I have just visited an operator that hires out remote-controlled machines for plant inspection, fire support and farm work. It repairs them in its own workshop. It wants an electric tracked robot chassis as the common base and will put its own equipment on top. It would take about 200 a year.

What they need:

- **Payload:** 150 kg, centred on the top. Count on jolts of twice the standing load. Ruts and cobbles must not shake the equipment hard.
- **Top:** flat and clear over at least 340 x 650 mm. They drill it for their own brackets.
- **Size:** at most 1,100 mm long, 950 mm wide and 400 mm high with everything that sticks out, for gates and vans.
- **Mass:** under 140 kg without payload, so that four people can lift it.
- **Driving:** 3.6 km/h, turning on the spot, and short climbs of 25 degrees fully loaded. It must hold on that slope with the power off.
- **Ground:** at least 90 mm free under the hull when loaded, and a nominal ground pressure below 20 kPa for wet fields.
- **Power:** 48 V and 2 kW of drive in total, as in their other machines. One and a half hours of loaded driving on level ground.
- **Control:** a radio handset, or their own computer over CAN or RS-485. Their cable ends in a 5-pole M12 A-coded plug. An emergency stop on the machine itself.
- **Weather:** rain, mud and hosing down. They ask for no protection class, but water must not reach the electrics.
- **Repairs:** their fitters must be able to change wearing parts with hand tools, and want to buy them from ordinary trade stock where they can.

They expect a middle-priced machine. They will compare workshop hours and spare parts as closely as the purchase price.

The designer's answer:

## What 150 kg on a slope asks of the tracks

I budget 110 kg for the carrier. A first tally of the pieces comes nearer 125 kg, so I reckon with that: 275 kg loaded, or 2,700 N.

At 25 degrees the slope takes 2,700 x sin 25 = 1,140 N. Rolling drag, taken as a tenth of the weight on the ground, adds 240 N. That is 690 N per track.

Turning on the spot is harder. Suppose the whole weight stood on the ends of the 643 mm ground run, with friction of 0.8. Each track, 586 mm from the other, then needs 0.8 x 2,700 x 0.32 / 0.586 = 1,180 N, and about 1,300 N with drag.

A stock rubber track, 150 wide with 36 pitches of 60 mm, gives 2,700 / (2 x 150 x 643) = 14 kPa. The operator can buy it again from the trade.

## Getting the drive above the belly

The sprocket has eight pockets for the track's guide teeth, so its axis lies 96 mm above the ground. A worm reducer on that axis reaches 60 mm below it and would hang 36 mm off the ground. That fails the 90 mm clearance.

I therefore put the output 95 mm higher, inside the hull, and drive the sprocket through a roller chain outside the track loop. The sprocket sits on an arm that swings about the output axis. The chain keeps its length while the sprocket moves, so this end of the track can be sprung too.

In-line gearmotors across the hull are the other choice. Two 200 mm motors end to end need 400 mm before any reducer, and the hull is 375 mm wide inside. A worm reducer turns the drive through a right angle, so both motors lie lengthwise. The price is its 80 % efficiency.

## Torque at the sprocket

- **Rated:** 3.2 N m x 25 x 0.8 = 64 N m. At the cord's 76.4 mm radius that is 838 N per track, against 690 N on the slope.
- **Peak:** 128 N m, or 1,675 N, against 1,300 N for the turn.
- **Speed:** 125 rpm gives 1.0 m/s with the motor at 3,125 rpm. Its limit is 3,500.
- **Holding:** the spring-applied brakes give 4 x 25 = 100 N m, or 1,310 N per track. Two hold 2,620 N against 1,140 N.

The 18-tooth chain wheels have a pitch radius of 36.6 mm, so the chain pulls 3.5 kN at peak. It overhangs the bearings, which raises the load on the sprocket's 6205 to 5.3 kN of 7.8 static. The output's 6005 carries 4 kN of 6.5. Their inner rings turn under the load, so they are pressed onto ground seats.

The arm takes the chain's pull between its two axes. The hull sees mainly the track's pull, 1.7 kN about 0.1 m outside the wall. A 5 mm doubler stiffens the 2.5 mm wall there.

Chain wear is taken up by turning two eccentric housings. They set the centres from 0.2 mm less to 5.8 mm more.

## Springs under the payload

Rigid rollers would be cheaper but would pass every rut to the equipment. Each side has three road wheels on sprung arms, besides the sprung drive arm.

With the payload centred on the top, the worst road wheel by estimate stands under about 490 N. At twice that, the lifted arm's levers of 79 and 42 mm put about 1,840 N on its coil-over. At 96 N/mm that is 19 mm, of which 4 mm is there as drawn, so the wheel alone would use all 15 mm of travel. The corner wheel stands 16 mm off the ground and touches down before that, taking a share. The drive arm can lift the sprocket about 32 mm.

The idler sits on a sprung arm of its own, which keeps the track tight. Its spring stands 13 mm compressed: 13 x 37 = 481 N. Two jammed nuts on an eye bolt end its give, so peak pull does not rest on the spring. Another nut draws the idler in for a change of track.

## Hull, frames and lid

The hull is mild steel sheet, 2.5 mm, cut, folded and welded. Two 40 mm square tubes cross it and carry the track frames. The road wheels' load centres near the front tube. If that tube took a side's whole 2,700 N at double load, 103 mm from the wall, it would see 63 MPa. Each frame is two 4 mm plates on spacers, so it can be built on the bench and bolted on over dowels.

The lid is 6 mm aluminium with two cross ribs, and nothing stands above it. Each rib takes 735 N at rest. Even as a central load over 354 mm that gives 65 N m, or 33 MPa. The ribs end 17 mm short of the screws, and there the sheet works alone, with 368 N on a 17 mm lever over a 40 mm width. A 4 mm sheet would see 59 MPa at rest and about 118 MPa in a jolt, and sheet softened by welding yields at about 90 MPa. At 6 mm a jolt gives 2 x 368 x 17 / (40 x 6² / 6) = 52 MPa, for 1.6 kg more.

## Making 200 a year

Flat and folded pieces are laser cut, which needs no tools of their own. Bores that must line up are cut after welding.

The nylon wheels come in four sizes, 800 to 1,200 of each a year. They are solid and 30 or 36 mm thick, which suits turning from bar better than moulding. Shafts and axles are C45, spacers free-cutting steel.

Tracks, chains, gearmotors, ten coil-overs and 42 ball bearings in four common sizes are bought.

## Keeping water and cables inside

Motors and electronics share the closed hull, so no cable crosses a moving joint. Foam seals the lid, gaskets seal the fittings, and two one-way valves drain the floor.

A 48 V, 20 Ah pack feeds two motor drivers through a 60 A fuse and a contactor. Rated current is 48 A. The emergency stop drops the contactor and cuts the brakes' supply, so they close. A control board takes radio, CAN and RS-485, and the end wall carries an M12 socket.

A shut hull also keeps the heat in. The drivers cut the current back when the motors reach 80 C, so full torque lasts for minutes. On a slope the machine could then roll back, or run away downhill, onto someone. So as soon as a motor whose current is cut back lets its track roll back or outrun its command, its driver must close the brake, and the control board must have the other driver close the second. The model doesn't have this function yet, and it has yet to be tried (step 1 at the end).

## Assembly and repair

The gearmotors go down through the mouth, then the shaft tubes, track frames and drive arms go on from outside. The track goes on before the outer wheels. Side plates, chains and guards follow, then the electronics deck, battery and lid.

Two nuts free each guard. Two more hold each side plate, but its rear edge lies behind the guard's back, so the chain wheels come off first. The screw that clamps the carrier roller sits inside the hull, so resetting that roller means taking off the lid. The coil-overs of the road wheels and idlers are bolted into the track frames with 90 mm bolts that come out toward the hull, where there is only 67 mm of room. Changing one means taking off the track and the frame.

Changing a pressed bearing or bush by itself takes a press or a puller. Spares are therefore sold made up: wheels and arms with bearings and bushes already pressed in, shaft tubes complete with output shaft, bearing and seal, and drive arms complete with sprocket and shaft. Hand tools are then enough, but those spares are dearer.

## Check against the brief

- **Payload 150 kg:** met at rest, with 26 MPa at the rib ends against about 90. Double load is not shown yet. The rib ends see 52 MPa, but the ribs' middles see 67, and 6063-T6 softened by welding yields at about 65. The sheet's help there and the welds' fatigue must be worked out, with thicker rib walls if they fall short, and a load test must settle it.
- **Ride:** missed on sharp edges (step 2), otherwise to be tested. The corner wheels are unsprung and, by estimate, only 3.5 to 6 mm clear under full load, so a sharp edge reaches the hull there.
- **Flat top:** met, 380 x 721 mm without the bowed ends, against 340 x 650. The operator must seal the holes it drills.
- **Size:** met, 998 x 830 x 352 mm as it stands, and about 1,013 mm long with the drive arms fully lifted. The width is over the guard bolts. The limits are 1,100 x 950 x 400 mm.
- **Mass:** met, at 110 kg budgeted or 125 kg tallied, against 140.
- **Speed, 48 V and 2 kW:** met, as 1.0 m/s is 3.6 km/h and the two 48 V motors give 1,000 W each.
- **Turning on the spot:** met on peak torque, 1,675 N per track against 1,300 N.
- **25 degree climb:** met on rated torque, 838 N per track against 690 N. How long it lasts hot is to be tested.
- **Holding without power:** met, 2,620 N against 1,140 N.
- **Clearance:** 113 mm empty under the drain valves, about 100 mm loaded by estimate. To be tested. Beside the hull, the lower eyes of the drive arms' coil-overs stand only 84 mm off the ground. The operator must be asked whether its 90 mm applies there too; if so, the eyes must move up by 6 mm.
- **Ground pressure:** met, 14 kPa nominal against 20.
- **Running time:** 270 W at the tracks is about 430 W from the battery, and 960 Wh then lasts 2.2 hours. To be tested.
- **Control and emergency stop:** met for the radio receiver, both buses and the stop. The handset is not part of the chassis and has to be bought to match.
- **Water:** to be tested.
- **Repairs:** met for tracks, chains and coil-overs, but eight of the ten coil-overs cost the removal of a track frame. Whether their bolts can go in from outside instead is still to be worked out. Hand tools are enough for bearings and bushes too, as these come pressed into their spares, but such spares are dearer and, like the nylon wheels, not trade stock. A chain worn by 2 % uses 12 mm of the track's give and leaves the drive arm about 6 degrees of travel, so chains must be changed on time.
- **Price, spares and workshop hours:** not costed. Parts prices and the hours for each repair have to be added up before release.

## Next steps

Both hold up the release.

1. Build the closing of both brakes into the drivers and the control board, and try it up and down the slope with hot motors.
2. Hang the corner wheels on springs, and work out how the idler arm, which swings about their axle, is then carried and where the new coil-overs fit, as the idler's eye bolt lies in their way. It costs more coil-overs, and the model that follows doesn't have it yet.

design.py (build123d, millimetres) builds the pieces and their assembly, and ends with product, the parts list, where each made piece names the folder of its shop programs. Its other words: bodies: what moves as one, the first standing still; joins: how the copies of a body hold; joints: a tree, each at 0 in the pose drawn; flexible: thin and springy; stops: copies that meet at the end of a range; loops: pins that close a linkage; couples: gears, screws, belts and cables; rolls: how it runs on the floor; springs: their two ends; cables: drawn only; order: each copy with the way it comes from, and how far; show: about six seconds of the product at work; along: threaded on before the wire is fixed; carries: the load of its use; yearly: how many are made in a year; spec: the ratings, loads, sizes and flows of such a product; drives: what moves each axis; tools: tool points with their payload. Part 1 of 3:

FILE: design.py
"""Tracked robot chassis, 150 kg payload: a welded steel hull on two sprung, chain-driven rubber tracks."""

import itertools
from math import acos, atan2, cos, degrees, dist, hypot, pi, radians, sin, tan

from build123d import *

# X runs from the drive end to the idler end. Y sizes count outward from the middle, lanes from the middle of a track.


def polar(origin, length, angle):
    return (origin[0] + length * cos(radians(angle)), origin[1] + length * sin(radians(angle)))


def heading(a, b):
    return degrees(atan2(b[1] - a[1], b[0] - a[0]))


def shifted(a, b):
    return (a[0] + b[0], a[1] + b[1])


# ---------------------------------------------------------------- sizes

CLEAR = {3: 3.4, 4: 4.5, 5: 5.5, 6: 6.6, 8: 9, 10: 11}  # ISO 273 clearance holes
PITCH = {3: 0.5, 4: 0.7, 5: 0.8, 6: 1, 8: 1.25, 10: 1.5, 16: 1.5, 22: 1}
EDGE = 0.5  # lead-in chamfer
EDGE_BREAK = 0.3  # cut edges that a hand meets are broken so far before coating
WELD_PLAY = 0.2

# Hull and lid
SHEET, BEND_R = 2.5, 2.5
HULL_Y, HEIGHT, BELLY = 190, 352, 120
WALL_Y = HULL_Y - SHEET
FLOOR = BELLY + SHEET
LID_T, GASKET_T, LID_GAP, LID_SPACER_D = 6, 4, 2.8, 10  # the lid's screws clamp on spacers that lie in the foam gasket
RIM_TOP = HEIGHT - LID_T - LID_GAP
LID_X, LID_ARCH = (-262, 459), 40
NOSE = (-366, 280)
HULL_LINE = [(LID_X[0], RIM_TOP), NOSE, (-322, BELLY), (360, BELLY), (LID_X[1], 278), (LID_X[1], RIM_TOP)]
PANEL_SLOPE = heading(NOSE, HULL_LINE[0])
RIM_T, RIM_W, RIM_TAB = 4, 24, 24  # tabs at the lid's screws rest in the side walls, welded and ground flush
RIM_X = (LID_X[0] + SHEET * sin(radians(PANEL_SLOPE)), LID_X[1] - SHEET)
LID_SCREW_X, LID_SCREW_Y = [-242 + 225 * k for k in range(4)], 177
LID_SCREWS = [(x, s * LID_SCREW_Y) for x in LID_SCREW_X for s in (-1, 1)]
LID_RIB, LID_RIB_WALL, LID_RIB_L, LID_RIB_X = (40, 25), 2, 320, LID_SCREW_X[1:3]  # they carry the payload out to the spacers
DRAIN_D, DRAIN_X = 8, (-305, 345)  # a one-way valve at each end of the floor
CSK_D = 8.96  # ISO 10642 M4, flush heads painted with the lid
PANEL_UP, PANEL_DEPTH, METER_Y, SOCKET_Y = 62, 22, -100, 100
PANEL_SEAL, SEAL_GAP = 1, 0.8  # the EPDM gasket of each fitting, free and as pressed
STOP_HOLE, STOP_SCREWS = 23, 45
METER_FACE, METER_CUT = (28, 56), (24, 51)
SOCKET_CUT, SOCKET_SCREWS = (20, 27.5), 40
END_Z, END_FITTINGS = 310, {"Emergency stop": (120, 22, 42), "Host socket": (0, 16, 20), "Antenna": (-120, 16, 14)}  # in the end wall: y, thread, depth
END_SEATS = {"Emergency stop": 44, "Host socket": 36, "Antenna": 48}  # across each head's foot and its gasket

# Track: the stock size 150 x 60 x 36, on an 8-tooth sprocket
TRACK_Y, TRACK_W, TRACK_PITCH, TRACK_PITCHES = 293, 150, 60, 36
BAND_T, LUG_H, RIB_H = 9, 15, 1.5
BAR_W, BAR_BEVEL, BAR_FLARE, BLOCK = (15, 8), 22, 22, ((30, 33), (25, 29))
TOOTH_LANE, TOOTH_H, TOOTH_L = (17, 35), 21, (24, 9)
TREAD = BAND_T + LUG_H

# Drive
SPROCKET_TEETH = 8
SPROCKET_R = round(SPROCKET_TEETH * TRACK_PITCH / 2 / pi - BAND_T / 2, 1)  # the cord lies in the middle of the band
SPROCKET = (-403, SPROCKET_R + TREAD)
CHAIN_PITCH, CHAIN_TEETH, CHAIN_SPAN, CHAIN_ANGLE = 12.7, 18, 15, 30  # ISO 606 08B-1
CHAIN_R, CHAIN_L = CHAIN_PITCH / 2 / sin(pi / CHAIN_TEETH), CHAIN_PITCH * CHAIN_SPAN
OUTPUT = polar(SPROCKET, CHAIN_L, CHAIN_ANGLE)
KEY_TURN = CHAIN_ANGLE - 2 * 360 / CHAIN_TEETH  # where the keys point
# The sprocket's bearing seats lie off their housings' middle. Turned alike in their slots, and on by quarter turns, the housings
# set the chain's centres to anything from 0.2 less to 5.8 more, which is 2 % of wear
ECCENTRIC, HOUSING_SLOT = 3, 45
HOUSING_TURN = CHAIN_ANGLE - HOUSING_SLOT / 2
HOUSING_AT = polar(SPROCKET, -ECCENTRIC, HOUSING_TURN)
ARM_L, ARM_ANGLE = dist(HOUSING_AT, OUTPUT), heading(HOUSING_AT, OUTPUT)
ARM_T, ARM_LANE, ARM_END_R, ARM_PIVOT_R, ARM_WAIST = 6, 57, 44, 38, 27
ARM_BOX, ARM_BOX_WALL, ARM_BOX_X = (30, 40), 3, 130
SHAFT_D, SHAFT_END_D, SHAFT_FIT, SLEEVE_D, COLLAR_D, SHAFT_CENTRE = 20, 25, 0.02, 26, 31, 5
KEY_W, KEY_DEPTH, KEY_HUB = 6, 3.5, 2.8  # DIN 6885 for a 20 shaft
BIG_KEY, BIG_KEY_DEPTH, BIG_KEY_HUB = (8, 7), 4, 3.3  # DIN 6885 for a 25 shaft
DRIVE_BEARING = (20, 42, 12, 27)  # 6004, sealed: bore, outside, width, inner ring
SPROCKET_BEARING = (25, 52, 15, 33.6)  # 6205 C3, sealed: 5.3 kN at peak torque, of 7.8 static
OUTPUT_BEARING = (25, 47, 12, 32)  # 6005, sealed: 4 kN at peak torque, of 6.5 static
SEAT_PRESS = 0.02  # N7
SHAFT_PRESS, SEAT_RELIEF = 0.01, (2, 0.2)  # ground k5 seats for the 6205 and 6005, whose inner rings turn under the chain's pull; width and depth of their relief
INNER_HOUSING, OUTER_HOUSING = (77, 52, 32, 0), (86, 62, 37, 3)  # outside, spigot, radius of the screws, reach of the spigot past the plate
HOUSING_T, HOUSING_LIP, HOUSING_SCREW_L, TOMMY = 8, 4, 16, (4, 5)  # tommy holes: diameter, depth
CAP_BOSS, CAP_RELIEF, CAP_CONE = (24, 2), 0.5, (20, 6)  # radius, height
HOUSING_FACE = ARM_T + HOUSING_T
CAP_FACE = HOUSING_FACE + CAP_BOSS[1]
HUB_D, HUB_LANE, HUB_BOSS_D, HUB_BOSS_LANE, HUB_BOLTS, HUB_KEY_L = 72, 15, 34, 30, 26, 50
DISC_T, POCKET_R, POCKET_ROOT, POCKET_MOUTH = 21, 7, 48, 16
BEARING_Y = TRACK_Y + ARM_LANE
SPROCKET_BEARING_Y, BEARING_END_Y = BEARING_Y - OUTER_HOUSING[3], BEARING_Y + OUTPUT_BEARING[2]
SHAFT_SEAT_D, SHAFT_SEAT_END_Y = SHAFT_END_D + SHAFT_PRESS, BEARING_END_Y - EDGE
CHAIN_WHEEL_Y, CHAIN_WHEEL_L, CHAIN_HUB_D, CHAIN_TOOTH_W, CHAIN_TIP_D = 366, 25, 50, 7.2, 77.8
CHAIN_KEY_L = 24  # square ends: 71 MPa on its flank at rated torque, 142 at peak
SHAFT_END_Y = CHAIN_WHEEL_Y + CHAIN_WHEEL_L - 0.5
END_WASHER = (32, 3)
GUARD_R, GUARD_T, GUARD_Y, GUARD_DEPTH, GUARD_HOLE, GUARD_SEAM, GUARD_EDGE = 50, 2, 400, 26.5, 36, 0.4, 1.5
GUARD_STUDS = [(ARM_L / 2, 15), (ARM_L / 2, -15)]
GUARD_BACK_Y, GUARD_BACK_T, GUARD_BACK_HOLE = GUARD_Y - GUARD_T - GUARD_DEPTH, 1.5, 60
GUARD_BLOCK = (40, 45, GUARD_DEPTH - GUARD_BACK_T)  # 8 clear of each strand
GUARD_SPACER_L = GUARD_BACK_Y - BEARING_Y - ARM_T

# Worm reducer, frame 050, with an 80 mm brushless motor
RATIO, WORM_CENTRES = 25, 50
RATED_TORQUE, PEAK_TORQUE, TOP_SPEED = 64, 128, 750  # 3.2 and 6.4 N m through 25:1 at 80 %; 750 degrees a second give 3.6 km/h
DOUBLER_T, DOUBLER_TOP, DOUBLER_POST = 5, 244, 94
REDUCER_W, REDUCER_SPIGOT, REDUCER_SPIGOT_H, REDUCER_PCD, REDUCER_FLANGE = 86, 70, 2.5, 85, 80
REDUCER_Y = WALL_Y - DOUBLER_T - REDUCER_W / 2
REDUCER_BORE, REDUCER_HUB_L, REDUCER_KEY_L = 25, 92, 63
REDUCER_BOLTS, REDUCER_THREAD_L = [polar((0, 0), REDUCER_PCD / 2, a) for a in (135, 225, 315, 45)], 10
FLANGE_BOLTS = REDUCER_BOLTS[1:]  # the three that lie behind the track
MOTOR_SIDE, MOTOR_L, MOTOR_PCD, MOTOR_SPIGOT, MOTOR_SHAFT = 80, 200, 90, 70, 19
OUTPUT_START_Y = REDUCER_Y - REDUCER_HUB_L / 2 + 0.5
SEAL = (30, 42, 7)
TUBE_Y, TUBE_PILOT_D, TUBE_COLLAR_D, TUBE_D, TUBE_BORE = (187, 365), 54, 62, 55, 32
FLOAT, FLOAT_FIT = 1, 0.02  # the reducer alone locates the output shaft: the 6005's outer ring slides in an H7 seat, clear of its shoulder
NECK_D, NECK_LANE, NECK_RAMP = 40, 43, 9  # room for the track's guide teeth
FLANGE_R, FLANGE_EAR, FLANGE_T, FLANGE_LEAD, FLANGE_TURN = 40, 10, 8, 0.3, 315
FLANGE_SPIGOT = (REDUCER_SPIGOT - 0.04, 4.5)  # it reaches through the wall into the doubler's bore
BIG_BUSH = (55, 60, 10, 68, 2)  # bore, outside, length, flange, its thickness
END_PLAY, ARM_PLAY, BUSH_PRESS = 0.2, 0.5, 0.08
ARM_FIT, PIVOT_FIT = 0.3, 0.25  # off the journals: 0.2 and 0.14 are left when the press has closed the acetal bushes in
CIRCLIP_GROOVE, CIRCLIP_T = (52, 2.15), 2  # DIN 471 for a 55 shaft
CIRCLIP_Y = BEARING_Y + ARM_T + BIG_BUSH[4] + ARM_PLAY

# Free wheels
WHEEL_BEARING = (15, 35, 11, 21.4)  # 6202, sealed
AXLE_D, AXLE_FIT, WHEEL_PRESS = 15, 0.02, 0.2
WHEEL_LANE, WHEEL_W, SHIM_T = 37, 36, 1
IDLER, IDLER_D = (400, 211), 140
CORNER, CORNER_D = (308, 100), 120
ROLLER, ROLLER_D = (-67, 288), 65
WHEEL_HUB_D, WHEEL_RIM, WHEEL_RECESS, WHEEL_EDGE, WHEEL_THROAT = 50, 16, 7, 2, 29
ROAD_D, ROAD_W = 80, 30
ROAD_WHEELS = [(x, TREAD + ROAD_D / 2) for x in (-160, 46, 240)]
ROAD_ARMS = [(1, "Shock"), (-1, "Road shock"), (-1, "Road shock")]  # the pivot lies ahead of its wheel (1) or behind it; the coil-over
SPACER_D = 19
CAP_D, CAP_STEPS = 27, (1, 2.5, 3)
AXLE_L = 2 * (WHEEL_LANE + WHEEL_W) - 1
SLIDE_W, SLIDE_Z, SLIDE_LIFT, SLIDE_PLAY = 36, (-30, 26), 5, 0.6  # the roller's slide tightens the track
SLIDE_T = TRACK_Y - WHEEL_LANE - WHEEL_W - SHIM_T - HULL_Y
BRACKET_TOP, BRACKET_H, BRACKET_D, BRACKET_T, BRACKET_SCREW_Y = 335, 38, 24, 3, 13
SLOT_RING, SLOT_RING_GAP, SLOT_COVER = (32, 2), 1.6, (38, 5)  # inside the hull a cover with an O-ring shuts the slide's slot in every setting
BONDED_SEAL = (8.7, 14, 1)
ROLLER_AXLE_L = TRACK_Y + WHEEL_LANE + WHEEL_W - HULL_Y - 1

# Coil-overs
SHOCK_L, TENSIONER_L = 100, 125
COIL_OVERS = {"Shock": (SHOCK_L, 15, 2), "Road shock": (SHOCK_L, 15, 3), "Tensioner": (TENSIONER_L, 22, 12)}  # between the eyes as it stands, travel in, travel out
COILS = {"Shock": (SHOCK_L, 5, 4.5), "Road shock": (SHOCK_L, 6, 4.5), "Tensioner": (TENSIONER_L, 5.5, 8)}  # between the eyes, wire, turns
EYE_D, EYE_BORE, EYE_W, EYE_BUSH_D, EYE_PLAY = 22, 12.1, 16, 16, 0.3
BARREL_D, ROD_D, SEAT_D, NUT_AT, SEAT_AT = 24, 8, 37, 21, 22
SPRING_D = 37
SHOCK_Y, SHOCK_SPAN = 200, 20
SHOCK_TOP = polar(HOUSING_AT, SHOCK_L, 59)
POST_D = 18
POST_L = TRACK_Y - ARM_LANE - CAP_FACE - SHOCK_Y - SHOCK_SPAN / 2
LUG_T, LUG_R, LUG_FOOT, LUG_BLEND = 20, 13, 40, 6
NOSE_NORMAL = heading(NOSE, HULL_LINE[2]) - 90
LUG_RISE = dist(NOSE, SHOCK_TOP) * cos(radians(heading(NOSE, SHOCK_TOP) - NOSE_NORMAL))

# Track frames and suspension
FRAME_T, FRAME_LANE, FORK_T, FORK_LANE = 4, 32, 4, 16
ARM_PIVOT, ARM_EYE = (70, 38), (28, 50)  # from the road wheel's axis
ARM_ANCHOR = polar(ARM_EYE, SHOCK_L, 70)
ROAD_PIVOTS, ROAD_EYES, ROAD_ANCHORS = [[shifted(at, (hand * x, z)) for at, (hand, _) in zip(ROAD_WHEELS, ROAD_ARMS)] for x, z in (ARM_PIVOT, ARM_EYE, ARM_ANCHOR)]
PIVOT_D, PIVOT_TUBE_D, PIVOT_LOBE = 20, 30, 20
BUSH = (20, 23, 11.5, 30, 1.5)
PIVOT_TUBE_L = 2 * (FRAME_LANE - BUSH[4] - END_PLAY)
TENSION_ANCHOR = (150, 245)
TENSION_EYE = polar(TENSION_ANCHOR, TENSIONER_L, 0)
IDLER_HUB_D = 28
# The tensioner bears the drive's rated pull when the top run is the tight one, and gives the track that a rising drive arm draws. An eye bolt, clamped
# in the frame, runs through a plate in the tension arm: two jammed nuts behind the plate end that give, and the nut in front draws the idler in for a change of track.
STOP_R, STOP_WAY, STOP_BACK = 100, 16, 8.5  # from the arm's pivot, the bolt's slope, degrees that the arm can give from this pose
STOP_PLATE_AT, STOP_PLATE_WAY = polar(CORNER, STOP_R, STOP_WAY + 90), STOP_WAY - STOP_BACK  # the plate meets the nuts square
STOP_ANCHOR = polar(STOP_PLATE_AT, -58, STOP_WAY)
STOP_PLATE_T, STOP_PLATE_H, STOP_PLATE_TAB, STOP_PLATE_HOLE, DRAW_GAP = 8, 28, 14, 14, 12
STOP_EYE, STOP_BOLT_L, STOP_SPACER_D = (20, 12), 90, 16  # DIN 444 M10: outside and width of its eye
CROSS_X, CROSS_Z, CROSS_SIDE, CROSS_WALL = (-57, 103), 150, 40, 2.5
END_PLATE, END_PLATE_T, END_BOLTS = (48, 92), 10, 34
DOWEL_D, DOWEL_L, DOWEL_PLAY = 8, 16, 0.15
POST_SPIGOT, POST_PLAY = (14, 3), 0.2
FRAME_Y = TRACK_Y - FRAME_LANE - FRAME_T
FRAME_BOLTS = [(x, CROSS_Z + s * END_BOLTS) for x in CROSS_X for s in (-1, 1)]
FRAME_LINE = [(-194, 150), (-194, 208), (-150, 224), (110, 224), (138, 262), (166, 262), (180, 226), (232, 222), (246, 164), (340, 112), (326, 72), (270, 80), (-116, 80)]
FRAME_WINDOWS = [((-126, 162), 56), ((26, 152), 88), ((184, 148), 56)]

# Side plate
PLATE_Y, PLATE_FLANGE, PLATE_TILT = 370, 15, 3
PLATE_TOP = ((-20, 283), (335, 271))
FOLD_SHORT = 8  # under the track the folded edge ends so far short of the plate's corner, clear of the idler as it gives
PLATE_STUDS = [(-166, 200), (135, 166)]
PLATE_FOOT, PLATE_FOOT_L, PLATE_TABS, PLATE_TAB = (-235, 92), 490, (190, 404), (42, 11)
STANDOFF_D = 13
PLATE_FEET, FOOT_D, FOOT_WALL = [(-128, 114), (-125, 208), (205, 208), (232, 128)], 16, 2  # welded behind the plate, they bear on the frame
STANDOFF_L = PLATE_Y - SHEET - TRACK_Y - FRAME_LANE - FRAME_T
CHEVRON_AT, CHEVRONS, CHEVRON_H, CHEVRON_POINT = (-37, 189), [(0, 8), (30, 13), (66, 19)], 34, 13  # start, width
STAR_AT, STARS, STAR_SLOT = (131, 236), [(0, 20), (38, 18), (72, 15), (101, 13)], 3  # place, arm
PLATE_HOLES = [((88, 238), 15), ((-34, 153), 8)]
TARGET_AT, TARGET_HOLE, TARGET_R = (183, 154), 9, 13

# Electrics
DECK_Z, DECK_T, RIVET_NUT = CROSS_Z + CROSS_SIDE / 2, 5, (5, 7, 12)
DECK_TOP = DECK_Z + DECK_T
PILLARS, PILLAR_H, CLIP_BORE, CLIP_T, CLIP_Y = [(-100, 0), (132, 0)], 100, 13, 2, 15
DECK_X, DECK_STEP, DECK_Y = (-152, 142), 60, (90, 156)
DECK_SCREWS = [(CROSS_X[0], 0), (CROSS_X[1], -40), (CROSS_X[1], 40)]
DRIVER, DRIVER_X, DRIVER_Y, DRIVER_FEET = (124, 72, 40), -72, 49, 68
BOARD, BOARD_R, BOARD_T, BOARD_AT, BOARD_HOLES, BOARD_RISE = (72, 110), 3, 1.6, (48, 0), (31.5, 50), 10
BOARD_PLUGS = {"supply": (28, -30), "coil": (28, 30), "right driver": (-28, -30), "left driver": (-28, 30), "receiver": (12, -48), "host": (12, 48)}
BOARD_SCREWS = [(i * BOARD_HOLES[0], j * BOARD_HOLES[1]) for i in (-1, 1) for j in (-1, 1)]
UNIT_X, UNIT_FEET, FOOT_T = CROSS_X[1], 30, 3
UNIT_Y = {"Contactor": 90, "Fuse box": 136, "Converter": -90, "Receiver": -136}
DECK_M4 = [(DRIVER_X + i * DRIVER_FEET, j * DRIVER_Y) for j in (-1, 1) for i in (-1, 1)] + [(UNIT_X + i * UNIT_FEET, y) for y in UNIT_Y.values() for i in (-1, 1)]
BATTERY, BATTERY_X, BATTERY_PLAY, PAD_T, PAD_PRESSED, TRAY_T = (180, 250, 110), 244, 1, 4, 2.8, 1.5
TRAY_H, TRAY_L, STRAP_W, STRAP_FOOT, STRAP_SCREW_Y, BOSS_D, BOSS_H = 28, 240, 40, 158, 146, 20, 14
BATTERY_Z = FLOOR + TRAY_T + PAD_PRESSED
STRAP_TOP = BATTERY_Z + BATTERY[2] + PAD_PRESSED

LOW = (Align.CENTER, Align.CENTER, Align.MIN)
HIGH = (Align.CENTER, Align.CENTER, Align.MAX)


# ---------------------------------------------------------------- shapes that recur

def half_section(points):
    """A half section (radius, z) to revolve about Z; a third number chamfers that corner."""
    corners = []
    for k, p in enumerate(points):
        near = (points[k - 1], points[(k + 1) % len(points)]) if len(p) > 2 else ()
        corners += [polar(p, p[2], heading(p, q)) for q in near] or [p]
    return Face(Wire.make_polygon([(r, 0, z) for r, z in corners]))


def folded(line, t, r):
    """The section of a strip t thick, left of the line, with bends of inner radius r."""
    ways = [heading(a, b) for a, b in zip(line, line[1:])]
    turns = [(b - a + 180) % 360 - 180 for a, b in zip(ways, ways[1:])]
    mitres = [polar(p, t / cos(radians(turn / 2)), way + 90 + turn / 2) for p, way, turn in zip(line[1:], ways, turns)]
    left = [polar(line[0], t, ways[0] + 90), *mitres, polar(line[-1], t, ways[-1] + 90)]
    with BuildSketch() as section:
        with BuildLine():
            FilletPolyline(*line, radius=[r + t * (turn > 0) for turn in turns])
            FilletPolyline(*left, radius=[r + t * (turn < 0) for turn in turns])
            Line(line[0], left[0])
            Line(line[-1], left[-1])
        make_face()
    return section.sketch


def wrap(wheels):
    """A taut line anticlockwise round wheels (centre, radius): each with the angles at which the line meets and leaves it."""
    leaves = [heading(a, b) - degrees(acos((ra - rb) / dist(a, b))) for (a, ra), (b, rb) in zip(wheels, wheels[1:] + wheels[:1])]
    return [(c, r, leaves[k - 1], leaves[k - 1] + (leaves[k] - leaves[k - 1]) % 360) for k, (c, r) in enumerate(wheels)]


def wrapped(wheels, out=0):
    """The face inside that line, grown by out."""
    arcs = [[polar(c, r + out, a) for a in (meets, (meets + leaves) / 2, leaves)] for c, r, meets, leaves in wrap(wheels)]
    edges = [e for a, b in zip(arcs, arcs[1:] + arcs[:1]) for e in (Edge.make_three_point_arc(*a), Edge.make_line(a[2], b[0]))]
    return Face(Wire(edges))


def tapped(d, start, end):
    return {"male": False, "d": d, "pitch": PITCH[d], "from": list(start), "to": list(end)}


def sleeve(outside, bore, length):
    with BuildPart() as part:
        revolve(half_section([(bore / 2, 0, 0.3), (outside / 2, 0, 0.3), (outside / 2, length, 0.3), (bore / 2, length, 0.3)]), Axis.Z)
    return part.part


def top_hat(flange_d, flange_l, d, length, bore):
    with BuildPart() as part:
        end = flange_l + length
        revolve(half_section([(bore / 2, 0), (flange_d / 2, 0, 0.3), (flange_d / 2, flange_l), (d / 2, flange_l), (d / 2, end, 0.3), (bore / 2, end)]), Axis.Z)
    return part.part


def blind_m8(z, way):
    """The corners of an M8 hole, 20 deep and drilled on to 25, from the end face at z."""
    core = 6.8 / 2
    return [(0, z + way * 27), (core, z + way * 25), (core, z + way * 20), (4, z + way * 20), (4, z + way * 0.5), (4.5, z)]


def keyseat(d, z, w, length, depth):
    """The room for a DIN 6885 A key on the +X side of a shaft, centred at z."""
    with BuildPart() as seat:
        with BuildSketch(Plane.YZ.offset(d / 2 - depth)):
            with Locations((0, z)):
                SlotOverall(length, w, rotation=90)
        extrude(amount=depth + 1)
    return seat.part


# ---------------------------------------------------------------- hull

PANEL = Plane((polar(NOSE, PANEL_UP, PANEL_SLOPE)[0], 0, polar(NOSE, PANEL_UP, PANEL_SLOPE)[1]), x_dir=(cos(radians(PANEL_SLOPE)), 0, sin(radians(PANEL_SLOPE))),
              z_dir=(-sin(radians(PANEL_SLOPE)), 0, cos(radians(PANEL_SLOPE))))
END_WALL = Plane((LID_X[1], 0, END_Z), x_dir=(0, 1, 0), z_dir=(1, 0, 0))
STOP_FIXINGS = [(0, s * STOP_SCREWS / 2) for s in (-1, 1)]
SOCKET_FIXINGS = [(0, SOCKET_Y + s * SOCKET_SCREWS / 2) for s in (-1, 1)]


def make_hull_pan():
    with BuildPart() as pan:
        extrude(Plane.XZ * folded(HULL_LINE, SHEET, BEND_R), amount=WALL_Y, both=True)
        with BuildSketch(PANEL):
            Circle(STOP_HOLE / 2)
            with Locations(*STOP_FIXINGS):
                Circle(CLEAR[4] / 2)
            with Locations((0, METER_Y)):
                Rectangle(*METER_CUT)
            with Locations((0, SOCKET_Y)):
                RectangleRounded(*SOCKET_CUT, 2)
            with Locations(*SOCKET_FIXINGS):
                Circle(CLEAR[3] / 2)
        extrude(amount=-SHEET, mode=Mode.SUBTRACT)
        with BuildSketch(END_WALL):
            for y, thread, _ in END_FITTINGS.values():
                with Locations((y, 0)):
                    Circle((thread + 0.3) / 2)
        extrude(amount=-SHEET, mode=Mode.SUBTRACT)
        with Locations(*[(x, 0, FLOOR) for x in DRAIN_X]):
            Hole(DRAIN_D / 2, SHEET)
    return pan.part


def make_hull_side():
    with BuildPart() as side:
        with BuildSketch() as outline:
            Polygon(*HULL_LINE, align=None)
            fillet(outline.vertices().filter_by_position(Axis.Y, 0, RIM_TOP - 1), BEND_R + SHEET)
            with Locations(OUTPUT):  # clear of the flange's spigot, and notched for its screws
                Circle(REDUCER_SPIGOT / 2 + 0.75, mode=Mode.SUBTRACT)
                for at in FLANGE_BOLTS:
                    add(wrapped([((0, 0), CLEAR[8] / 2), (at, CLEAR[8] / 2)]), mode=Mode.SUBTRACT)
            with Locations(*[(x, CROSS_Z) for x in CROSS_X]):
                RectangleRounded(CROSS_SIDE + 2 * WELD_PLAY, CROSS_SIDE + 2 * WELD_PLAY, 2 * CROSS_WALL, mode=Mode.SUBTRACT)
            with Locations(ROLLER):
                SlotCenterToCenter(2 * SLIDE_LIFT, CLEAR[8], rotation=90, mode=Mode.SUBTRACT)
            with Locations(*[(x, RIM_TOP) for x in LID_SCREW_X]):
                Rectangle(RIM_TAB + 2 * WELD_PLAY, 2 * RIM_T, mode=Mode.SUBTRACT)
        extrude(amount=SHEET)
    return side.part


def make_doubler():
    """Inside each wall, from the nose to the cross member and up to the rim: it takes the moments of the shaft tube and the carrier roller."""
    down = heading(NOSE, HULL_LINE[2])
    nose = polar(NOSE, SHEET + WELD_PLAY, down + 90)
    on_nose = lambda z: polar(nose, (z - nose[1]) / sin(radians(down)), down)
    rear, front, foot, top = ROLLER[0] - DOUBLER_POST / 2, ROLLER[0] + DOUBLER_POST / 2, FLOOR + WELD_PLAY, RIM_TOP - RIM_T - WELD_PLAY
    with BuildPart() as doubler:
        with BuildSketch() as outline:
            Polygon(on_nose(foot), (front, foot), (front, top), (rear, top), (rear, DOUBLER_TOP), on_nose(DOUBLER_TOP), align=None)
            fillet(outline.vertices().group_by(Axis.Y)[1].sort_by(Axis.X)[-1], 20)
            fillet(outline.vertices().group_by(Axis.Y)[0].sort_by(Axis.X)[0], 2 * BEND_R)
            with Locations(OUTPUT):
                Circle(REDUCER_SPIGOT / 2, mode=Mode.SUBTRACT)  # H7: one bore centres both the reducer and the shaft tube
                with Locations(*FLANGE_BOLTS):
                    Circle(CLEAR[8] / 2, mode=Mode.SUBTRACT)
            with Locations((CROSS_X[0], CROSS_Z)):
                RectangleRounded(CROSS_SIDE + 2 * WELD_PLAY, CROSS_SIDE + 2 * WELD_PLAY, 2 * CROSS_WALL, mode=Mode.SUBTRACT)
            with Locations(ROLLER):
                SlotCenterToCenter(2 * SLIDE_LIFT, CLEAR[8], rotation=90, mode=Mode.SUBTRACT)
        extrude(amount=DOUBLER_T)
    return doubler.part


def rim_outline(width):
    """The frame round the hull's mouth."""
    length = RIM_X[1] - RIM_X[0]
    with BuildSketch() as frame:
        with Locations((sum(RIM_X) / 2, 0)):
            Rectangle(length, 2 * WALL_Y)
            RectangleRounded(length - 2 * width, 2 * (WALL_Y - width), 8, mode=Mode.SUBTRACT)
    return frame.sketch


def make_hull_rim():
    with BuildPart() as rim:
        with BuildSketch():
            add(rim_outline(RIM_W))
            with Locations(*[(x, s * WALL_Y) for x in LID_SCREW_X for s in (-1, 1)]):
                Rectangle(RIM_TAB, 2 * SHEET)
        extrude(amount=RIM_T)
        with Locations(*LID_SCREWS):
            Hole(4 / 2)
    return rim.part


def make_lid_gasket():
    """Soft EPDM foam, about 5 kPa as pressed, so that the lid's ends stay down between their screws."""
    with BuildPart() as gasket:
        extrude(rim_outline(RIM_W - 4), amount=GASKET_T)
        with Locations(*LID_SCREWS):
            Hole(LID_SPACER_D / 2 + 0.1)
    return gasket.part


def make_lid_spacer():
    return sleeve(LID_SPACER_D, CLEAR[4], LID_GAP)


def make_lid():
    with BuildPart() as lid:
        with BuildSketch():
            with BuildLine():
                for x, way in zip(LID_X, (-1, 1)):
                    ThreePointArc((x, -HULL_Y), (x + way * LID_ARCH, 0), (x, HULL_Y))
                    Line((LID_X[0], way * HULL_Y), (LID_X[1], way * HULL_Y))
            make_face()
        extrude(amount=LID_T)
        with Locations(*[(x, y, LID_T) for x, y in LID_SCREWS]):
            CounterSinkHole(CLEAR[4] / 2, CSK_D / 2, counter_sink_angle=90)
    return lid.part


def make_lid_rib():
    with BuildPart() as rib:
        with BuildSketch(Plane.XZ):
            Rectangle(*LID_RIB)
            Rectangle(LID_RIB[0] - 2 * LID_RIB_WALL, LID_RIB[1] - 2 * LID_RIB_WALL, mode=Mode.SUBTRACT)
        extrude(amount=LID_RIB_L / 2, both=True)
    return rib.part


def make_cross_member():
    with BuildPart() as tube:
        with BuildSketch(Plane.XZ):
            RectangleRounded(CROSS_SIDE, CROSS_SIDE, 2 * CROSS_WALL)
            RectangleRounded(CROSS_SIDE - 2 * CROSS_WALL, CROSS_SIDE - 2 * CROSS_WALL, CROSS_WALL, mode=Mode.SUBTRACT)
        extrude(amount=FRAME_Y - END_PLATE_T, both=True)
        with Locations(*[(0, y, CROSS_SIDE / 2) for _, y in DECK_SCREWS]):
            Cylinder(RIVET_NUT[1] / 2, CROSS_WALL, align=HIGH, mode=Mode.SUBTRACT)
    return tube.part


def make_end_plate():
    with BuildPart() as plate:
        with BuildSketch():
            RectangleRounded(*END_PLATE, 8)
        extrude(amount=END_PLATE_T)
        with Locations((0, -END_BOLTS), (0, END_BOLTS)):
            Hole(10 / 2)
        Hole(DOWEL_D / 2)
    return plate.part


def make_shock_lug():
    """A round boss that blends into its foot on the hull's nose."""
    with BuildPart() as lug:
        with BuildSketch() as outline:
            Circle(LUG_R)
            with Locations((-LUG_RISE, 0)):
                Rectangle(LUG_RISE, 2 * LUG_R, align=(Align.MIN, Align.CENTER))
                Rectangle(1, LUG_FOOT, align=(Align.MIN, Align.CENTER))
            fillet([v for v in outline.vertices() if v.X < -1 and abs(abs(v.Y) - LUG_R) < 0.01], LUG_BLEND)
        extrude(amount=LUG_T)
        Hole(8.2 / 2)
    return lug.part


def make_roller_bracket():
    half = SLIDE_W / 2 + SLIDE_PLAY + BRACKET_T
    with BuildPart() as bracket:
        extrude(folded([(half, -BRACKET_H), (half, 0), (-half, 0), (-half, -BRACKET_H)], BRACKET_T, BRACKET_T), amount=BRACKET_D, dir=(0, 0, 1))
        with BuildSketch(Plane.XZ):
            with Locations((0, BRACKET_SCREW_Y)):
                Circle(CLEAR[8] / 2)
        extrude(amount=BRACKET_T, mode=Mode.SUBTRACT)
    return bracket.part


def make_roller_slide():
    with BuildPart() as slide:
        with BuildSketch():
            with Locations((0, sum(SLIDE_Z) / 2)):
                Rectangle(SLIDE_W, SLIDE_Z[1] - SLIDE_Z[0])
            Circle(AXLE_D / 2, mode=Mode.SUBTRACT)
        extrude(amount=SLIDE_T)
        with BuildSketch(Plane.XZ):
            with Locations((0, BRACKET_SCREW_Y)):
                Circle(8 / 2)
        extrude(amount=-SLIDE_Z[1], mode=Mode.SUBTRACT)
    return slide.part


def make_slot_cover():
    """Its boss bears on the doubler and carries the O-ring, which its brim squeezes by 20 %."""
    boss, brim, top = SLOT_RING[0] / 2, SLOT_COVER[0] / 2, SLOT_COVER[1]
    with BuildPart() as cover:
        revolve(half_section([(4.25, 0), (boss, 0, 0.3), (boss, SLOT_RING_GAP), (brim, SLOT_RING_GAP), (brim, top, EDGE), (4.25, top)]), Axis.Z)
    return cover.part


# ---------------------------------------------------------------- track frames

def make_frame_plate():
    with BuildPart() as plate:
        with BuildSketch() as outline:
            Polygon(*FRAME_LINE[::-1], align=None)
            fillet(outline.vertices(), 12)
            for at, d in FRAME_WINDOWS:
                with Locations(at):
                    Circle(d / 2, mode=Mode.SUBTRACT)
            with Locations(*FRAME_BOLTS):
                Circle((POST_SPIGOT[0] + POST_PLAY) / 2, mode=Mode.SUBTRACT)
            with Locations((CROSS_X[0], CROSS_Z)):
                Circle((DOWEL_D + DOWEL_PLAY) / 2, mode=Mode.SUBTRACT)
            with Locations((CROSS_X[1], CROSS_Z)):
                SlotCenterToCenter(1, DOWEL_D + DOWEL_PLAY, mode=Mode.SUBTRACT)
            with Locations(*ROAD_PIVOTS, STOP_ANCHOR):
                Circle(10.3 / 2, mode=Mode.SUBTRACT)
            with Locations(*ROAD_ANCHORS, TENSION_ANCHOR, *PLATE_STUDS):
                Circle(8.3 / 2, mode=Mode.SUBTRACT)
            with Locations(CORNER):
                Circle(AXLE_D / 2 + 0.15, mode=Mode.SUBTRACT)
        extrude(amount=FRAME_T)
    return plate.part


def make_frame_spacer():
    return sleeve(PIVOT_D - PIVOT_FIT, 10.2, 2 * FRAME_LANE)


def make_frame_post():
    """Its spigots keep it between the frame plates until its bolt goes in."""
    spigot, end = POST_SPIGOT[0] / 2, FRAME_LANE + POST_SPIGOT[1]
    half = [(10.5 / 2, end, 0.3), (spigot, end, 0.3), (spigot, FRAME_LANE), (PIVOT_D / 2, FRAME_LANE, 0.3)]
    with BuildPart() as post:
        revolve(half_section([(r, -z, *c) for r, z, *c in half] + half[::-1]), Axis.Z)
    return post.part


def make_stop_spacer():
    return sleeve(STOP_SPACER_D, 10.2, FRAME_LANE - STOP_EYE[1] / 2)


def make_corner_sleeve():
    return sleeve(PIVOT_D - PIVOT_FIT, 15.1, 2 * FRAME_LANE)


def make_stud_spacer():
    return sleeve(STANDOFF_D, 8.5, 2 * FRAME_LANE)


def make_plate_standoff():
    return sleeve(STANDOFF_D, 8.5, STANDOFF_L)


def make_pivot_tube():
    return sleeve(PIVOT_TUBE_D, BUSH[1], PIVOT_TUBE_L)


def make_idler_hub():
    return sleeve(IDLER_HUB_D, AXLE_D, 2 * (WHEEL_LANE - SHIM_T))


def make_road_arm_plate():
    with BuildPart() as plate:
        with BuildSketch():
            add(wrapped([((0, 0), 13), (ARM_PIVOT, PIVOT_LOBE), (ARM_EYE, 12)]))
            with Locations((0, 0), ARM_EYE):
                Circle(8.3 / 2, mode=Mode.SUBTRACT)
            with Locations(ARM_PIVOT):
                Circle((PIVOT_TUBE_D + WELD_PLAY) / 2, mode=Mode.SUBTRACT)
        extrude(amount=FORK_T)
    return plate.part


def make_tension_arm_plate():
    with BuildPart() as plate:
        with BuildSketch():
            add(wrapped([(CORNER, PIVOT_LOBE + 2), (IDLER, PIVOT_LOBE + 2), (TENSION_EYE, 12)]))
            add(wrapped([(polar(CORNER, 46, 90), 8), (polar(IDLER, 48, 193), 8), (polar(TENSION_EYE, 29, -52), 8)]), mode=Mode.SUBTRACT)  # a spanner reaches the draw nut
            with Locations(Location(STOP_PLATE_AT, STOP_PLATE_WAY)):
                Rectangle(STOP_PLATE_T + WELD_PLAY, STOP_PLATE_TAB + WELD_PLAY, mode=Mode.SUBTRACT)
            for at, d in ((CORNER, PIVOT_TUBE_D + WELD_PLAY), (IDLER, IDLER_HUB_D + WELD_PLAY), (TENSION_EYE, 8.3)):
                with Locations(at):
                    Circle(d / 2, mode=Mode.SUBTRACT)
        extrude(amount=FORK_T)
    return plate.part


def make_stop_plate():
    """Across the tension arm, with a tab welded in each of its plates."""
    with BuildPart() as plate:
        with BuildSketch():
            Rectangle(STOP_PLATE_H, 2 * FORK_LANE)
            Rectangle(STOP_PLATE_TAB, 2 * (FORK_LANE + FORK_T))
            Circle(STOP_PLATE_HOLE / 2, mode=Mode.SUBTRACT)
        extrude(amount=STOP_PLATE_T)
    return plate.part


def eye_bush(span):
    """Half of the sleeve that a coil-over's eye turns on, between faces span apart."""
    inside = EYE_W / 2 + EYE_PLAY
    return top_hat(EYE_BUSH_D, span / 2 - inside, EYE_BORE - 0.1, inside, 8.2)


def make_lug_eye_bush():
    return eye_bush(SHOCK_SPAN)


def make_fork_eye_bush():
    return eye_bush(2 * FORK_LANE)


def make_frame_eye_bush():
    return eye_bush(2 * FRAME_LANE)


def make_road_wheel_bush():
    return top_hat(PIVOT_D, FORK_LANE - ROAD_W / 2, AXLE_D - AXLE_FIT, ROAD_W / 2, 8.2)


# ---------------------------------------------------------------- free wheels

def wheel(d, width, recessed):
    """A solid polymer wheel with a 6202 seat in each face."""
    seat, deep = (WHEEL_BEARING[1] - WHEEL_PRESS) / 2, WHEEL_BEARING[2]
    with BuildPart() as part:
        revolve(half_section([(seat, 0, EDGE), (d / 2, 0, WHEEL_EDGE), (d / 2, width, WHEEL_EDGE), (seat, width, EDGE),
                              (seat, width - deep), (WHEEL_THROAT / 2, width - deep), (WHEEL_THROAT / 2, deep), (seat, deep)]), Axis.Z)
        if recessed:
            with BuildSketch(Plane.XZ):
                with Locations(*[((WHEEL_HUB_D / 2 + d / 2 - WHEEL_RIM) / 2, z) for z in (0, width)]):
                    RectangleRounded(d / 2 - WHEEL_RIM - WHEEL_HUB_D / 2, 2 * WHEEL_RECESS, 3)
            revolve(axis=Axis.Z, mode=Mode.SUBTRACT)
    return part.part


def make_idler_wheel():
    return wheel(IDLER_D, WHEEL_W, True)


def make_corner_wheel():
    return wheel(CORNER_D, WHEEL_W, True)


def make_carrier_roller():
    return wheel(ROLLER_D, WHEEL_W, False)


def make_road_wheel():
    return wheel(ROAD_D, ROAD_W, False)


def make_wheel_spacer():
    return sleeve(SPACER_D, 15.2, WHEEL_W - 2 * WHEEL_BEARING[2])


def make_roller_spacer():
    return sleeve(SPACER_D, 15.2, 2 * WHEEL_LANE)


def axle(length):
    r = (AXLE_D - AXLE_FIT) / 2
    with BuildPart() as part:
        revolve(half_section([*blind_m8(0, 1), (r, 0, EDGE), (r, length, EDGE), *blind_m8(length, -1)[::-1]]), Axis.Z)
    return part.part


def make_wheel_axle():
    return axle(AXLE_L)


def make_roller_axle():
    return axle(ROLLER_AXLE_L)


def make_axle_cap():
    step, disc, top = itertools.accumulate(CAP_STEPS)
    with BuildPart() as cap:
        revolve(half_section([(4.25, 0), (10, 0), (10, step), (CAP_D / 2, step), (CAP_D / 2, disc, EDGE), (8, disc), (8, top, EDGE), (4.25, top)]), Axis.Z)
    return cap.part


# ---------------------------------------------------------------- drive

def make_shaft_tube():
    """Carries the output shaft across the track, and is the drive arm's pivot. Z is the distance from the robot's middle."""
    start, end = TUBE_Y
    r, seal, seat, bore = (TUBE_D - ARM_FIT) / 2, (SEAL[1] - SEAT_PRESS) / 2, (OUTPUT_BEARING[1] + FLOAT_FIT) / 2, TUBE_BORE / 2
    flange, shoulder = HULL_Y + FLANGE_T, TRACK_Y - ARM_LANE - ARM_T - BIG_BUSH[4] - ARM_PLAY
    groove_r, groove_end = CIRCLIP_GROOVE[0] / 2, CIRCLIP_Y + CIRCLIP_GROOVE[1]
    neck = [(r, TRACK_Y - NECK_LANE - NECK_RAMP), (NECK_D / 2, TRACK_Y - NECK_LANE), (NECK_D / 2, TRACK_Y + NECK_LANE), (r, TRACK_Y + NECK_LANE + NECK_RAMP)]
    with BuildPart() as tube:
        revolve(half_section([(seal, start, EDGE), (TUBE_PILOT_D / 2, start, EDGE), (TUBE_PILOT_D / 2, flange), (TUBE_COLLAR_D / 2, flange),
                              (TUBE_COLLAR_D / 2, shoulder, EDGE), (r, shoulder), *neck, (r, CIRCLIP_Y), (groove_r, CIRCLIP_Y), (groove_r, groove_end), (r, groove_end),
                              (r, end, 1), (seat, end, EDGE), (seat, BEARING_Y - FLOAT), (bore, BEARING_Y - FLOAT), (bore, start + SEAL[2]), (seal, start + SEAL[2])]), Axis.Z)
    return tube.part


FLANGE_HOLES = [polar((0, 0), REDUCER_PCD / 2, a) for a in (-90, 0, 90)]


def make_tube_flange():
    """Z points at the hull. Face and spigot are cut true to the tube's journals after welding, and are bedded in flange sealant."""
    with BuildPart() as flange:
        with BuildSketch():
            add(wrapped([((0, 0), FLANGE_R), *[(at, FLANGE_EAR) for at in FLANGE_HOLES]]))
        extrude(amount=FLANGE_T)
        with BuildSketch(Plane.XY.offset(FLANGE_T)):
            Circle(FLANGE_SPIGOT[0] / 2)
        extrude(amount=FLANGE_SPIGOT[1])
        chamfer(flange.edges().group_by(Axis.Z)[-1], FLANGE_LEAD)
        Hole((TUBE_PILOT_D + WELD_PLAY) / 2)
        with Locations(*FLANGE_HOLES):
            Hole(CLEAR[8] / 2)
    return flange.part


CHAIN_SEAT = (SHAFT_END_D, SHAFT_END_Y - CHAIN_KEY_L / 2, BIG_KEY[0], CHAIN_KEY_L + BIG_KEY[0], BIG_KEY_DEPTH)  # it runs out at the shaft's end
REDUCER_SEAT = (REDUCER_BORE, REDUCER_Y, BIG_KEY[0], REDUCER_KEY_L, BIG_KEY_DEPTH)
HUB_SEAT = (SHAFT_D, TRACK_Y, KEY_W, HUB_KEY_L, KEY_DEPTH)


def chain_end(shoulder):
    """The corners of a shaft from its bearing's shoulder on: relief, ground seat, the chain wheel's journal and the end screw's hole."""
    seat, journal, (wide, deep) = SHAFT_SEAT_D / 2, (SHAFT_END_D - SHAFT_FIT) / 2, SEAT_RELIEF
    return [(seat - deep, shoulder), (seat - deep, shoulder + wide / 2), (seat, shoulder + wide), (seat, SHAFT_SEAT_END_Y),
            (journal, SHAFT_SEAT_END_Y), (journal, SHAFT_END_Y, EDGE), *blind_m8(SHAFT_END_Y, -1)[::-1]]


def make_output_shaft():
    """Z is the distance from the robot's middle."""
    hub, shoulder = (REDUCER_BORE - SHAFT_FIT) / 2, REDUCER_Y + REDUCER_HUB_L / 2
    with BuildPart() as shaft:
        revolve(half_section([*blind_m8(OUTPUT_START_Y, 1), (hub, OUTPUT_START_Y, 1), (hub, shoulder), (SEAL[0] / 2, shoulder), (SEAL[0] / 2, BEARING_Y, EDGE),
                              *chain_end(BEARING_Y)]), Axis.Z)
        add([keyseat(*REDUCER_SEAT), keyseat(*CHAIN_SEAT)], mode=Mode.SUBTRACT)
    return shaft.part


SPROCKET_START_Y = TRACK_Y - ARM_LANE - DRIVE_BEARING[2] + 1


def make_sprocket_shaft():
    """Z is the distance from the robot's middle."""
    r, collar = (SHAFT_D - SHAFT_FIT) / 2, TRACK_Y + HUB_BOSS_LANE
    with BuildPart() as shaft:
        revolve(half_section([(0, SPROCKET_START_Y + SHAFT_CENTRE / 2), (SHAFT_CENTRE / 2, SPROCKET_START_Y), (r, SPROCKET_START_Y, 1), (r, collar), (COLLAR_D / 2, collar),
                              (COLLAR_D / 2, SPROCKET_BEARING_Y), *chain_end(SPROCKET_BEARING_Y)]), Axis.Z)
        add([keyseat(*HUB_SEAT), keyseat(*CHAIN_SEAT)], mode=Mode.SUBTRACT)
    return shaft.part


HUB_HOLES = [polar((0, 0), HUB_BOLTS, a) for a in (45, 135, 225, 315)]


def make_sprocket_hub():
    bore, boss = SHAFT_D / 2, (HUB_BOSS_D - 0.1) / 2
    half = [(bore, HUB_BOSS_LANE, EDGE), (boss, HUB_BOSS_LANE, 1), (boss, HUB_LANE), (HUB_D / 2, HUB_LANE, 1)]
    with BuildPart() as hub:
        revolve(half_section([(r, -z, *c) for r, z, *c in half] + half[::-1]), Axis.Z)
        with Locations(*HUB_HOLES):
            Hole(CLEAR[8] / 2)
        Box(bore + KEY_HUB, KEY_W, 2 * HUB_BOSS_LANE, align=(Align.MIN, Align.CENTER, Align.CENTER), mode=Mode.SUBTRACT)
    return hub.part


def make_sprocket_disc():
    """Each pocket takes one guide tooth of the track."""
    with BuildPart() as disc:
        with BuildSketch() as outline:
            Circle(SPROCKET_R)
            with PolarLocations(0, SPROCKET_TEETH):
                add(wrapped([((POCKET_ROOT + POCKET_R, 0), POCKET_R), ((SPROCKET_R + 10, 0), POCKET_MOUTH)]), mode=Mode.SUBTRACT)
            fillet([v for v in outline.vertices() if hypot(v.X, v.Y) > SPROCKET_R - 0.1 and abs(heading((0, 0), (v.X, v.Y)) % 45 - 22.5) < 20], 3)
            Circle(HUB_BOSS_D / 2, mode=Mode.SUBTRACT)
            with Locations(*HUB_HOLES):
                Circle(CLEAR[8] / 2, mode=Mode.SUBTRACT)
        extrude(amount=DISC_T)
    return disc.part


def make_sprocket_guide():
    """Runs between the two rows of guide teeth, and keeps the track on the sprocket."""
    bore, width = HUB_D / 2 + 0.1, 2 * HUB_LANE - 0.2
    with BuildPart() as guide:
        revolve(half_section([(bore, 0), (SPROCKET_R, 0, WHEEL_EDGE), (SPROCKET_R, width, WHEEL_EDGE), (bore, width, EDGE)]), Axis.Z)
    return guide.part


def make_hub_sleeve():
    return sleeve(SLEEVE_D, SHAFT_D + 0.2, ARM_LANE - HUB_BOSS_LANE)


def make_chain_spacer():
    return sleeve(COLLAR_D, SHAFT_END_D, CHAIN_WHEEL_Y - BEARING_END_Y)

def make_end_washer():
    return sleeve(END_WASHER[0], 8.5, END_WASHER[1])


QUARTERS, TOMMY_TURNS = (0, 90, 180, 270), (135, 315)


def housing_screws(size, turn=0):
    return [polar((0, 0), size[2], turn + a) for a in QUARTERS]


def housing(size, bearing_, middle, depth):
    """A slotted flange, piloted in the drive arm's plate, with an eccentric bearing seat; middle: the corners from its face to the axis; depth: of the throat."""
    outside, spigot, screws, reach = size
    seat, floor = (bearing_[1] - SEAT_PRESS) / 2, bearing_[2] - reach
    throat, pilot = bearing_[1] / 2 - HOUSING_LIP, (spigot - 0.05) / 2
    with BuildPart() as bore:
        revolve(half_section([(0, -reach), (seat + EDGE, -reach), (seat, EDGE - reach), (seat, floor), (throat, floor), (throat, depth), (0, depth)]), Axis.Z)
    with BuildPart() as part:
        revolve(half_section([(middle[-1][0], -reach), (pilot, -reach, EDGE), (pilot, ARM_T), (outside / 2, ARM_T), (outside / 2, HOUSING_FACE, 1), *middle]), Axis.Z)
        with Locations((ECCENTRIC, 0)):
            add(bore.part, mode=Mode.SUBTRACT)
        with BuildSketch(Plane.XY.offset(ARM_T)):
            for a in QUARTERS:
                SlotArc(Edge.make_three_point_arc(*[polar((0, 0), screws, a + k * HOUSING_SLOT / 2) for k in (-1, 0, 1)]), CLEAR[6])
        extrude(amount=HOUSING_T, mode=Mode.SUBTRACT)
        with Locations(*[Rot(0, 0, a) * Pos(outside / 2, 0, ARM_T + HOUSING_T / 2) * Rot(0, 90, 0) for a in TOMMY_TURNS]):
            Hole(TOMMY[0] / 2, TOMMY[1])
    return part.part


def make_bearing_housing():
    return housing(OUTER_HOUSING, SPROCKET_BEARING, [(0, HOUSING_FACE)], HOUSING_FACE)


def make_bearing_cap():
    """The inner housing; the coil-over's lower eye is screwed to its post."""
    top, boss = CAP_FACE + POST_L, [(CAP_BOSS[0], HOUSING_FACE), (CAP_BOSS[0], CAP_FACE, EDGE)]
    middle = [*boss, (CAP_CONE[0], CAP_FACE), (POST_D / 2, CAP_FACE + CAP_CONE[1]), (POST_D / 2, top, EDGE), (4, top)]
    return housing(INNER_HOUSING, DRIVE_BEARING, middle, DRIVE_BEARING[2] + CAP_RELIEF)


def arm_plate(size):
    """From the housing's axis along X to the pivot."""
    with BuildPart() as plate:
        with BuildSketch() as outline:
            Circle(ARM_END_R)
            with Locations((ARM_L, 0)):
                Circle(ARM_PIVOT_R)
            Rectangle(ARM_L, 2 * ARM_WAIST, align=(Align.MIN, Align.CENTER))
            fillet([v for v in outline.vertices() if abs(abs(v.Y) - ARM_WAIST) < 0.01], 30)
            Circle(size[1] / 2, mode=Mode.SUBTRACT)
            with Locations((ARM_L, 0)):
                Circle(BIG_BUSH[1] / 2, mode=Mode.SUBTRACT)
        extrude(amount=ARM_T)
        with Locations(*housing_screws(size, HOUSING_TURN - ARM_ANGLE)):
            Hole(6 / 2)
    return plate.part


def make_drive_arm_plate():
    return arm_plate(INNER_HOUSING)


def make_outer_arm_plate():
    with BuildPart() as plate:
        add(arm_plate(OUTER_HOUSING))
        with Locations(*GUARD_STUDS):
            Hole(8 / 2)
    return plate.part


def make_drive_arm_web():
    with BuildPart() as web:
        with BuildSketch():
            RectangleRounded(*ARM_BOX, 2 * ARM_BOX_WALL)
            RectangleRounded(ARM_BOX[0] - 2 * ARM_BOX_WALL, ARM_BOX[1] - 2 * ARM_BOX_WALL, ARM_BOX_WALL, mode=Mode.SUBTRACT)
        extrude(amount=2 * ARM_LANE)
    return web.part


def guard_plate(r, hole, t):
    with BuildPart() as plate:
        with BuildSketch():
            with Locations((ARM_L / 2, 0)):
                SlotCenterToCenter(ARM_L, 2 * r)
            with Locations((0, 0), (ARM_L, 0)):
                Circle(hole / 2, mode=Mode.SUBTRACT)
            with Locations(*GUARD_STUDS):
                Circle(CLEAR[8] / 2, mode=Mode.SUBTRACT)
        extrude(amount=t)
    return plate.part


def make_guard_face():
    with BuildPart() as face:
        add(guard_plate(GUARD_R, GUARD_HOLE, GUARD_T))
        fillet(face.faces().sort_by(Axis.Z)[-1].outer_wire().edges(), GUARD_EDGE)
    return face.part


def make_guard_back():
    return guard_plate(GUARD_R - GUARD_T - 0.8, GUARD_BACK_HOLE, GUARD_BACK_T)


def make_guard_block():
    """Between the chain's strands; the guard's face bears on it."""
    with BuildPart() as block:
        with Locations((ARM_L / 2, 0)):
            Box(*GUARD_BLOCK, align=LOW)
        with Locations(*GUARD_STUDS):
            Hole(CLEAR[8] / 2)
    return block.part


def make_guard_rim():
    with BuildPart() as rim:
        with BuildSketch():
            with Locations((ARM_L / 2, 0)):
                SlotCenterToCenter(ARM_L, 2 * GUARD_R)
                SlotCenterToCenter(ARM_L, 2 * (GUARD_R - GUARD_T), mode=Mode.SUBTRACT)
            with Locations((ARM_L / 2, -GUARD_R)):
                Rectangle(GUARD_SEAM, 4 * GUARD_T, mode=Mode.SUBTRACT)
        extrude(amount=GUARD_DEPTH)
    return rim.part


def make_guard_spacer():
    return sleeve(STANDOFF_D, 8.5, GUARD_SPACER_L)


# ---------------------------------------------------------------- side plates

def make_right_side_plate():
    """The outer face is at Z = SHEET; the top edge is folded inward."""
    rear, front = PLATE_TOP
    foot_end = polar(PLATE_FOOT, PLATE_FOOT_L, PLATE_TILT)
    with BuildPart() as plate:
        with BuildSketch():
            with BuildLine():
                Line(rear, front)
                ThreePointArc(front, (322, 212), (333, 170))  # round the idler
                ThreePointArc((333, 170), (288, 160), foot_end)  # round the corner wheel
                Polyline(foot_end, PLATE_FOOT, (PLATE_FOOT[0], 142))
                ThreePointArc((PLATE_FOOT[0], 142), (-197, 175), (-208, 219))  # round the output shaft
                Line((-208, 219), (-110, 274))
                ThreePointArc((-110, 274), (-64, 222), rear)  # room for the carrier roller's travel
            make_face()
            with Locations(Location(PLATE_FOOT, PLATE_TILT)):
                with Locations(*[(x, 0) for x in PLATE_TABS]):
                    RectangleRounded(PLATE_TAB[0], 2 * PLATE_TAB[1], 3, align=(Align.MIN, Align.CENTER))
            for start, w in CHEVRONS:
                h = CHEVRON_H / 2
                with Locations(Location(polar(CHEVRON_AT, start, PLATE_TILT), PLATE_TILT)):
                    Polygon((0, -h), (w, -h), (w + CHEVRON_POINT, 0), (w, h), (0, h), (CHEVRON_POINT, 0), align=None, mode=Mode.SUBTRACT)
            for along, arm in STARS:
                with Locations(*[Location(polar(STAR_AT, along, PLATE_TILT), PLATE_TILT + a) for a in (0, 120, 240)]):
                    Rectangle(arm, STAR_SLOT, align=(Align.MIN, Align.CENTER), mode=Mode.SUBTRACT)
            for at, d in [*PLATE_HOLES, (TARGET_AT, TARGET_HOLE), *[(at, CLEAR[8]) for at in PLATE_STUDS]]:
                with Locations(at):
                    Circle(d / 2, mode=Mode.SUBTRACT)
            for a in (0, 90, 180, 270):
                SlotArc(Edge.make_three_point_arc(*[polar(TARGET_AT, TARGET_R, PLATE_TILT + a + b) for b in (-18, 0, 18)]), STAR_SLOT, mode=Mode.SUBTRACT)
        extrude(amount=SHEET, dir=(0, 0, 1))
        way = Vector(*front) - Vector(*rear)
        with BuildSketch(Plane(rear, x_dir=Vector(0, 0, 1).cross(way), z_dir=way)):
            with Locations((0, -BEND_R)):
                Circle(BEND_R + SHEET)
                Circle(BEND_R, mode=Mode.SUBTRACT)
                Rectangle(PLATE_FLANGE, PLATE_FLANGE, align=Align.MIN, mode=Mode.INTERSECT)
            with Locations((BEND_R, -BEND_R)):
                Rectangle(SHEET, PLATE_FLANGE - BEND_R - SHEET, align=(Align.MIN, Align.MAX))
        extrude(amount=way.length - FOLD_SHORT)
    return plate.part


def make_plate_foot():
    return ring(FOOT_D - 2 * FOOT_WALL, FOOT_D, STANDOFF_L)


def make_left_side_plate():
    with BuildPart() as plate:
        add(mirror(make_right_side_plate(), Plane.XY.offset(SHEET / 2), mode=Mode.PRIVATE))
    return plate.part


# ---------------------------------------------------------------- carriers of the electrics

def make_deck():
    half = [(DECK_X[0], DECK_Y[0]), (DECK_STEP, DECK_Y[0]), (DECK_STEP, DECK_Y[1]), (DECK_X[1], DECK_Y[1])]
    with BuildPart() as deck:
        with BuildSketch() as outline:
            Polygon(*[(x, -y) for x, y in half], *half[::-1], align=None)
            fillet(outline.vertices(), 5)
        extrude(amount=DECK_T)
        with Locations(*PILLARS):
            Hole(5 / 2)
        with Locations(*DECK_SCREWS):
            Hole(CLEAR[5] / 2)
        with Locations(*DECK_M4):
            Hole(4 / 2)
        with Locations(*[shifted(BOARD_AT, p) for p in BOARD_SCREWS]):
            Hole(4.2 / 2)
    return deck.part


def make_control_board():
    with BuildPart() as board:
        with BuildSketch():
            RectangleRounded(*BOARD, BOARD_R)
            with Locations(*BOARD_SCREWS):
                Circle(3.2 / 2, mode=Mode.SUBTRACT)
        extrude(amount=BOARD_T)
    return board.part


def make_battery_tray():
    half = BATTERY[0] / 2 + BATTERY_PLAY + TRAY_T
    with BuildPart() as tray:
        extrude(Plane.XZ * folded([(-half, TRAY_H), (-half, 0), (half, 0), (half, TRAY_H)], TRAY_T, TRAY_T), amount=TRAY_L / 2, both=True)
    return tray.part


def make_battery_strap():
    half, top = BATTERY[1] / 2 + BATTERY_PLAY, STRAP_TOP - FLOOR - BOSS_H
    with BuildPart() as strap:
        extrude(Plane.YZ * folded([(-STRAP_FOOT, 0), (-half, 0), (-half, top), (half, top), (half, 0), (STRAP_FOOT, 0)], SHEET, BEND_R), amount=STRAP_W / 2, both=True)
        with Locations((0, -STRAP_SCREW_Y), (0, STRAP_SCREW_Y)):
            Hole(CLEAR[6] / 2)
    return strap.part
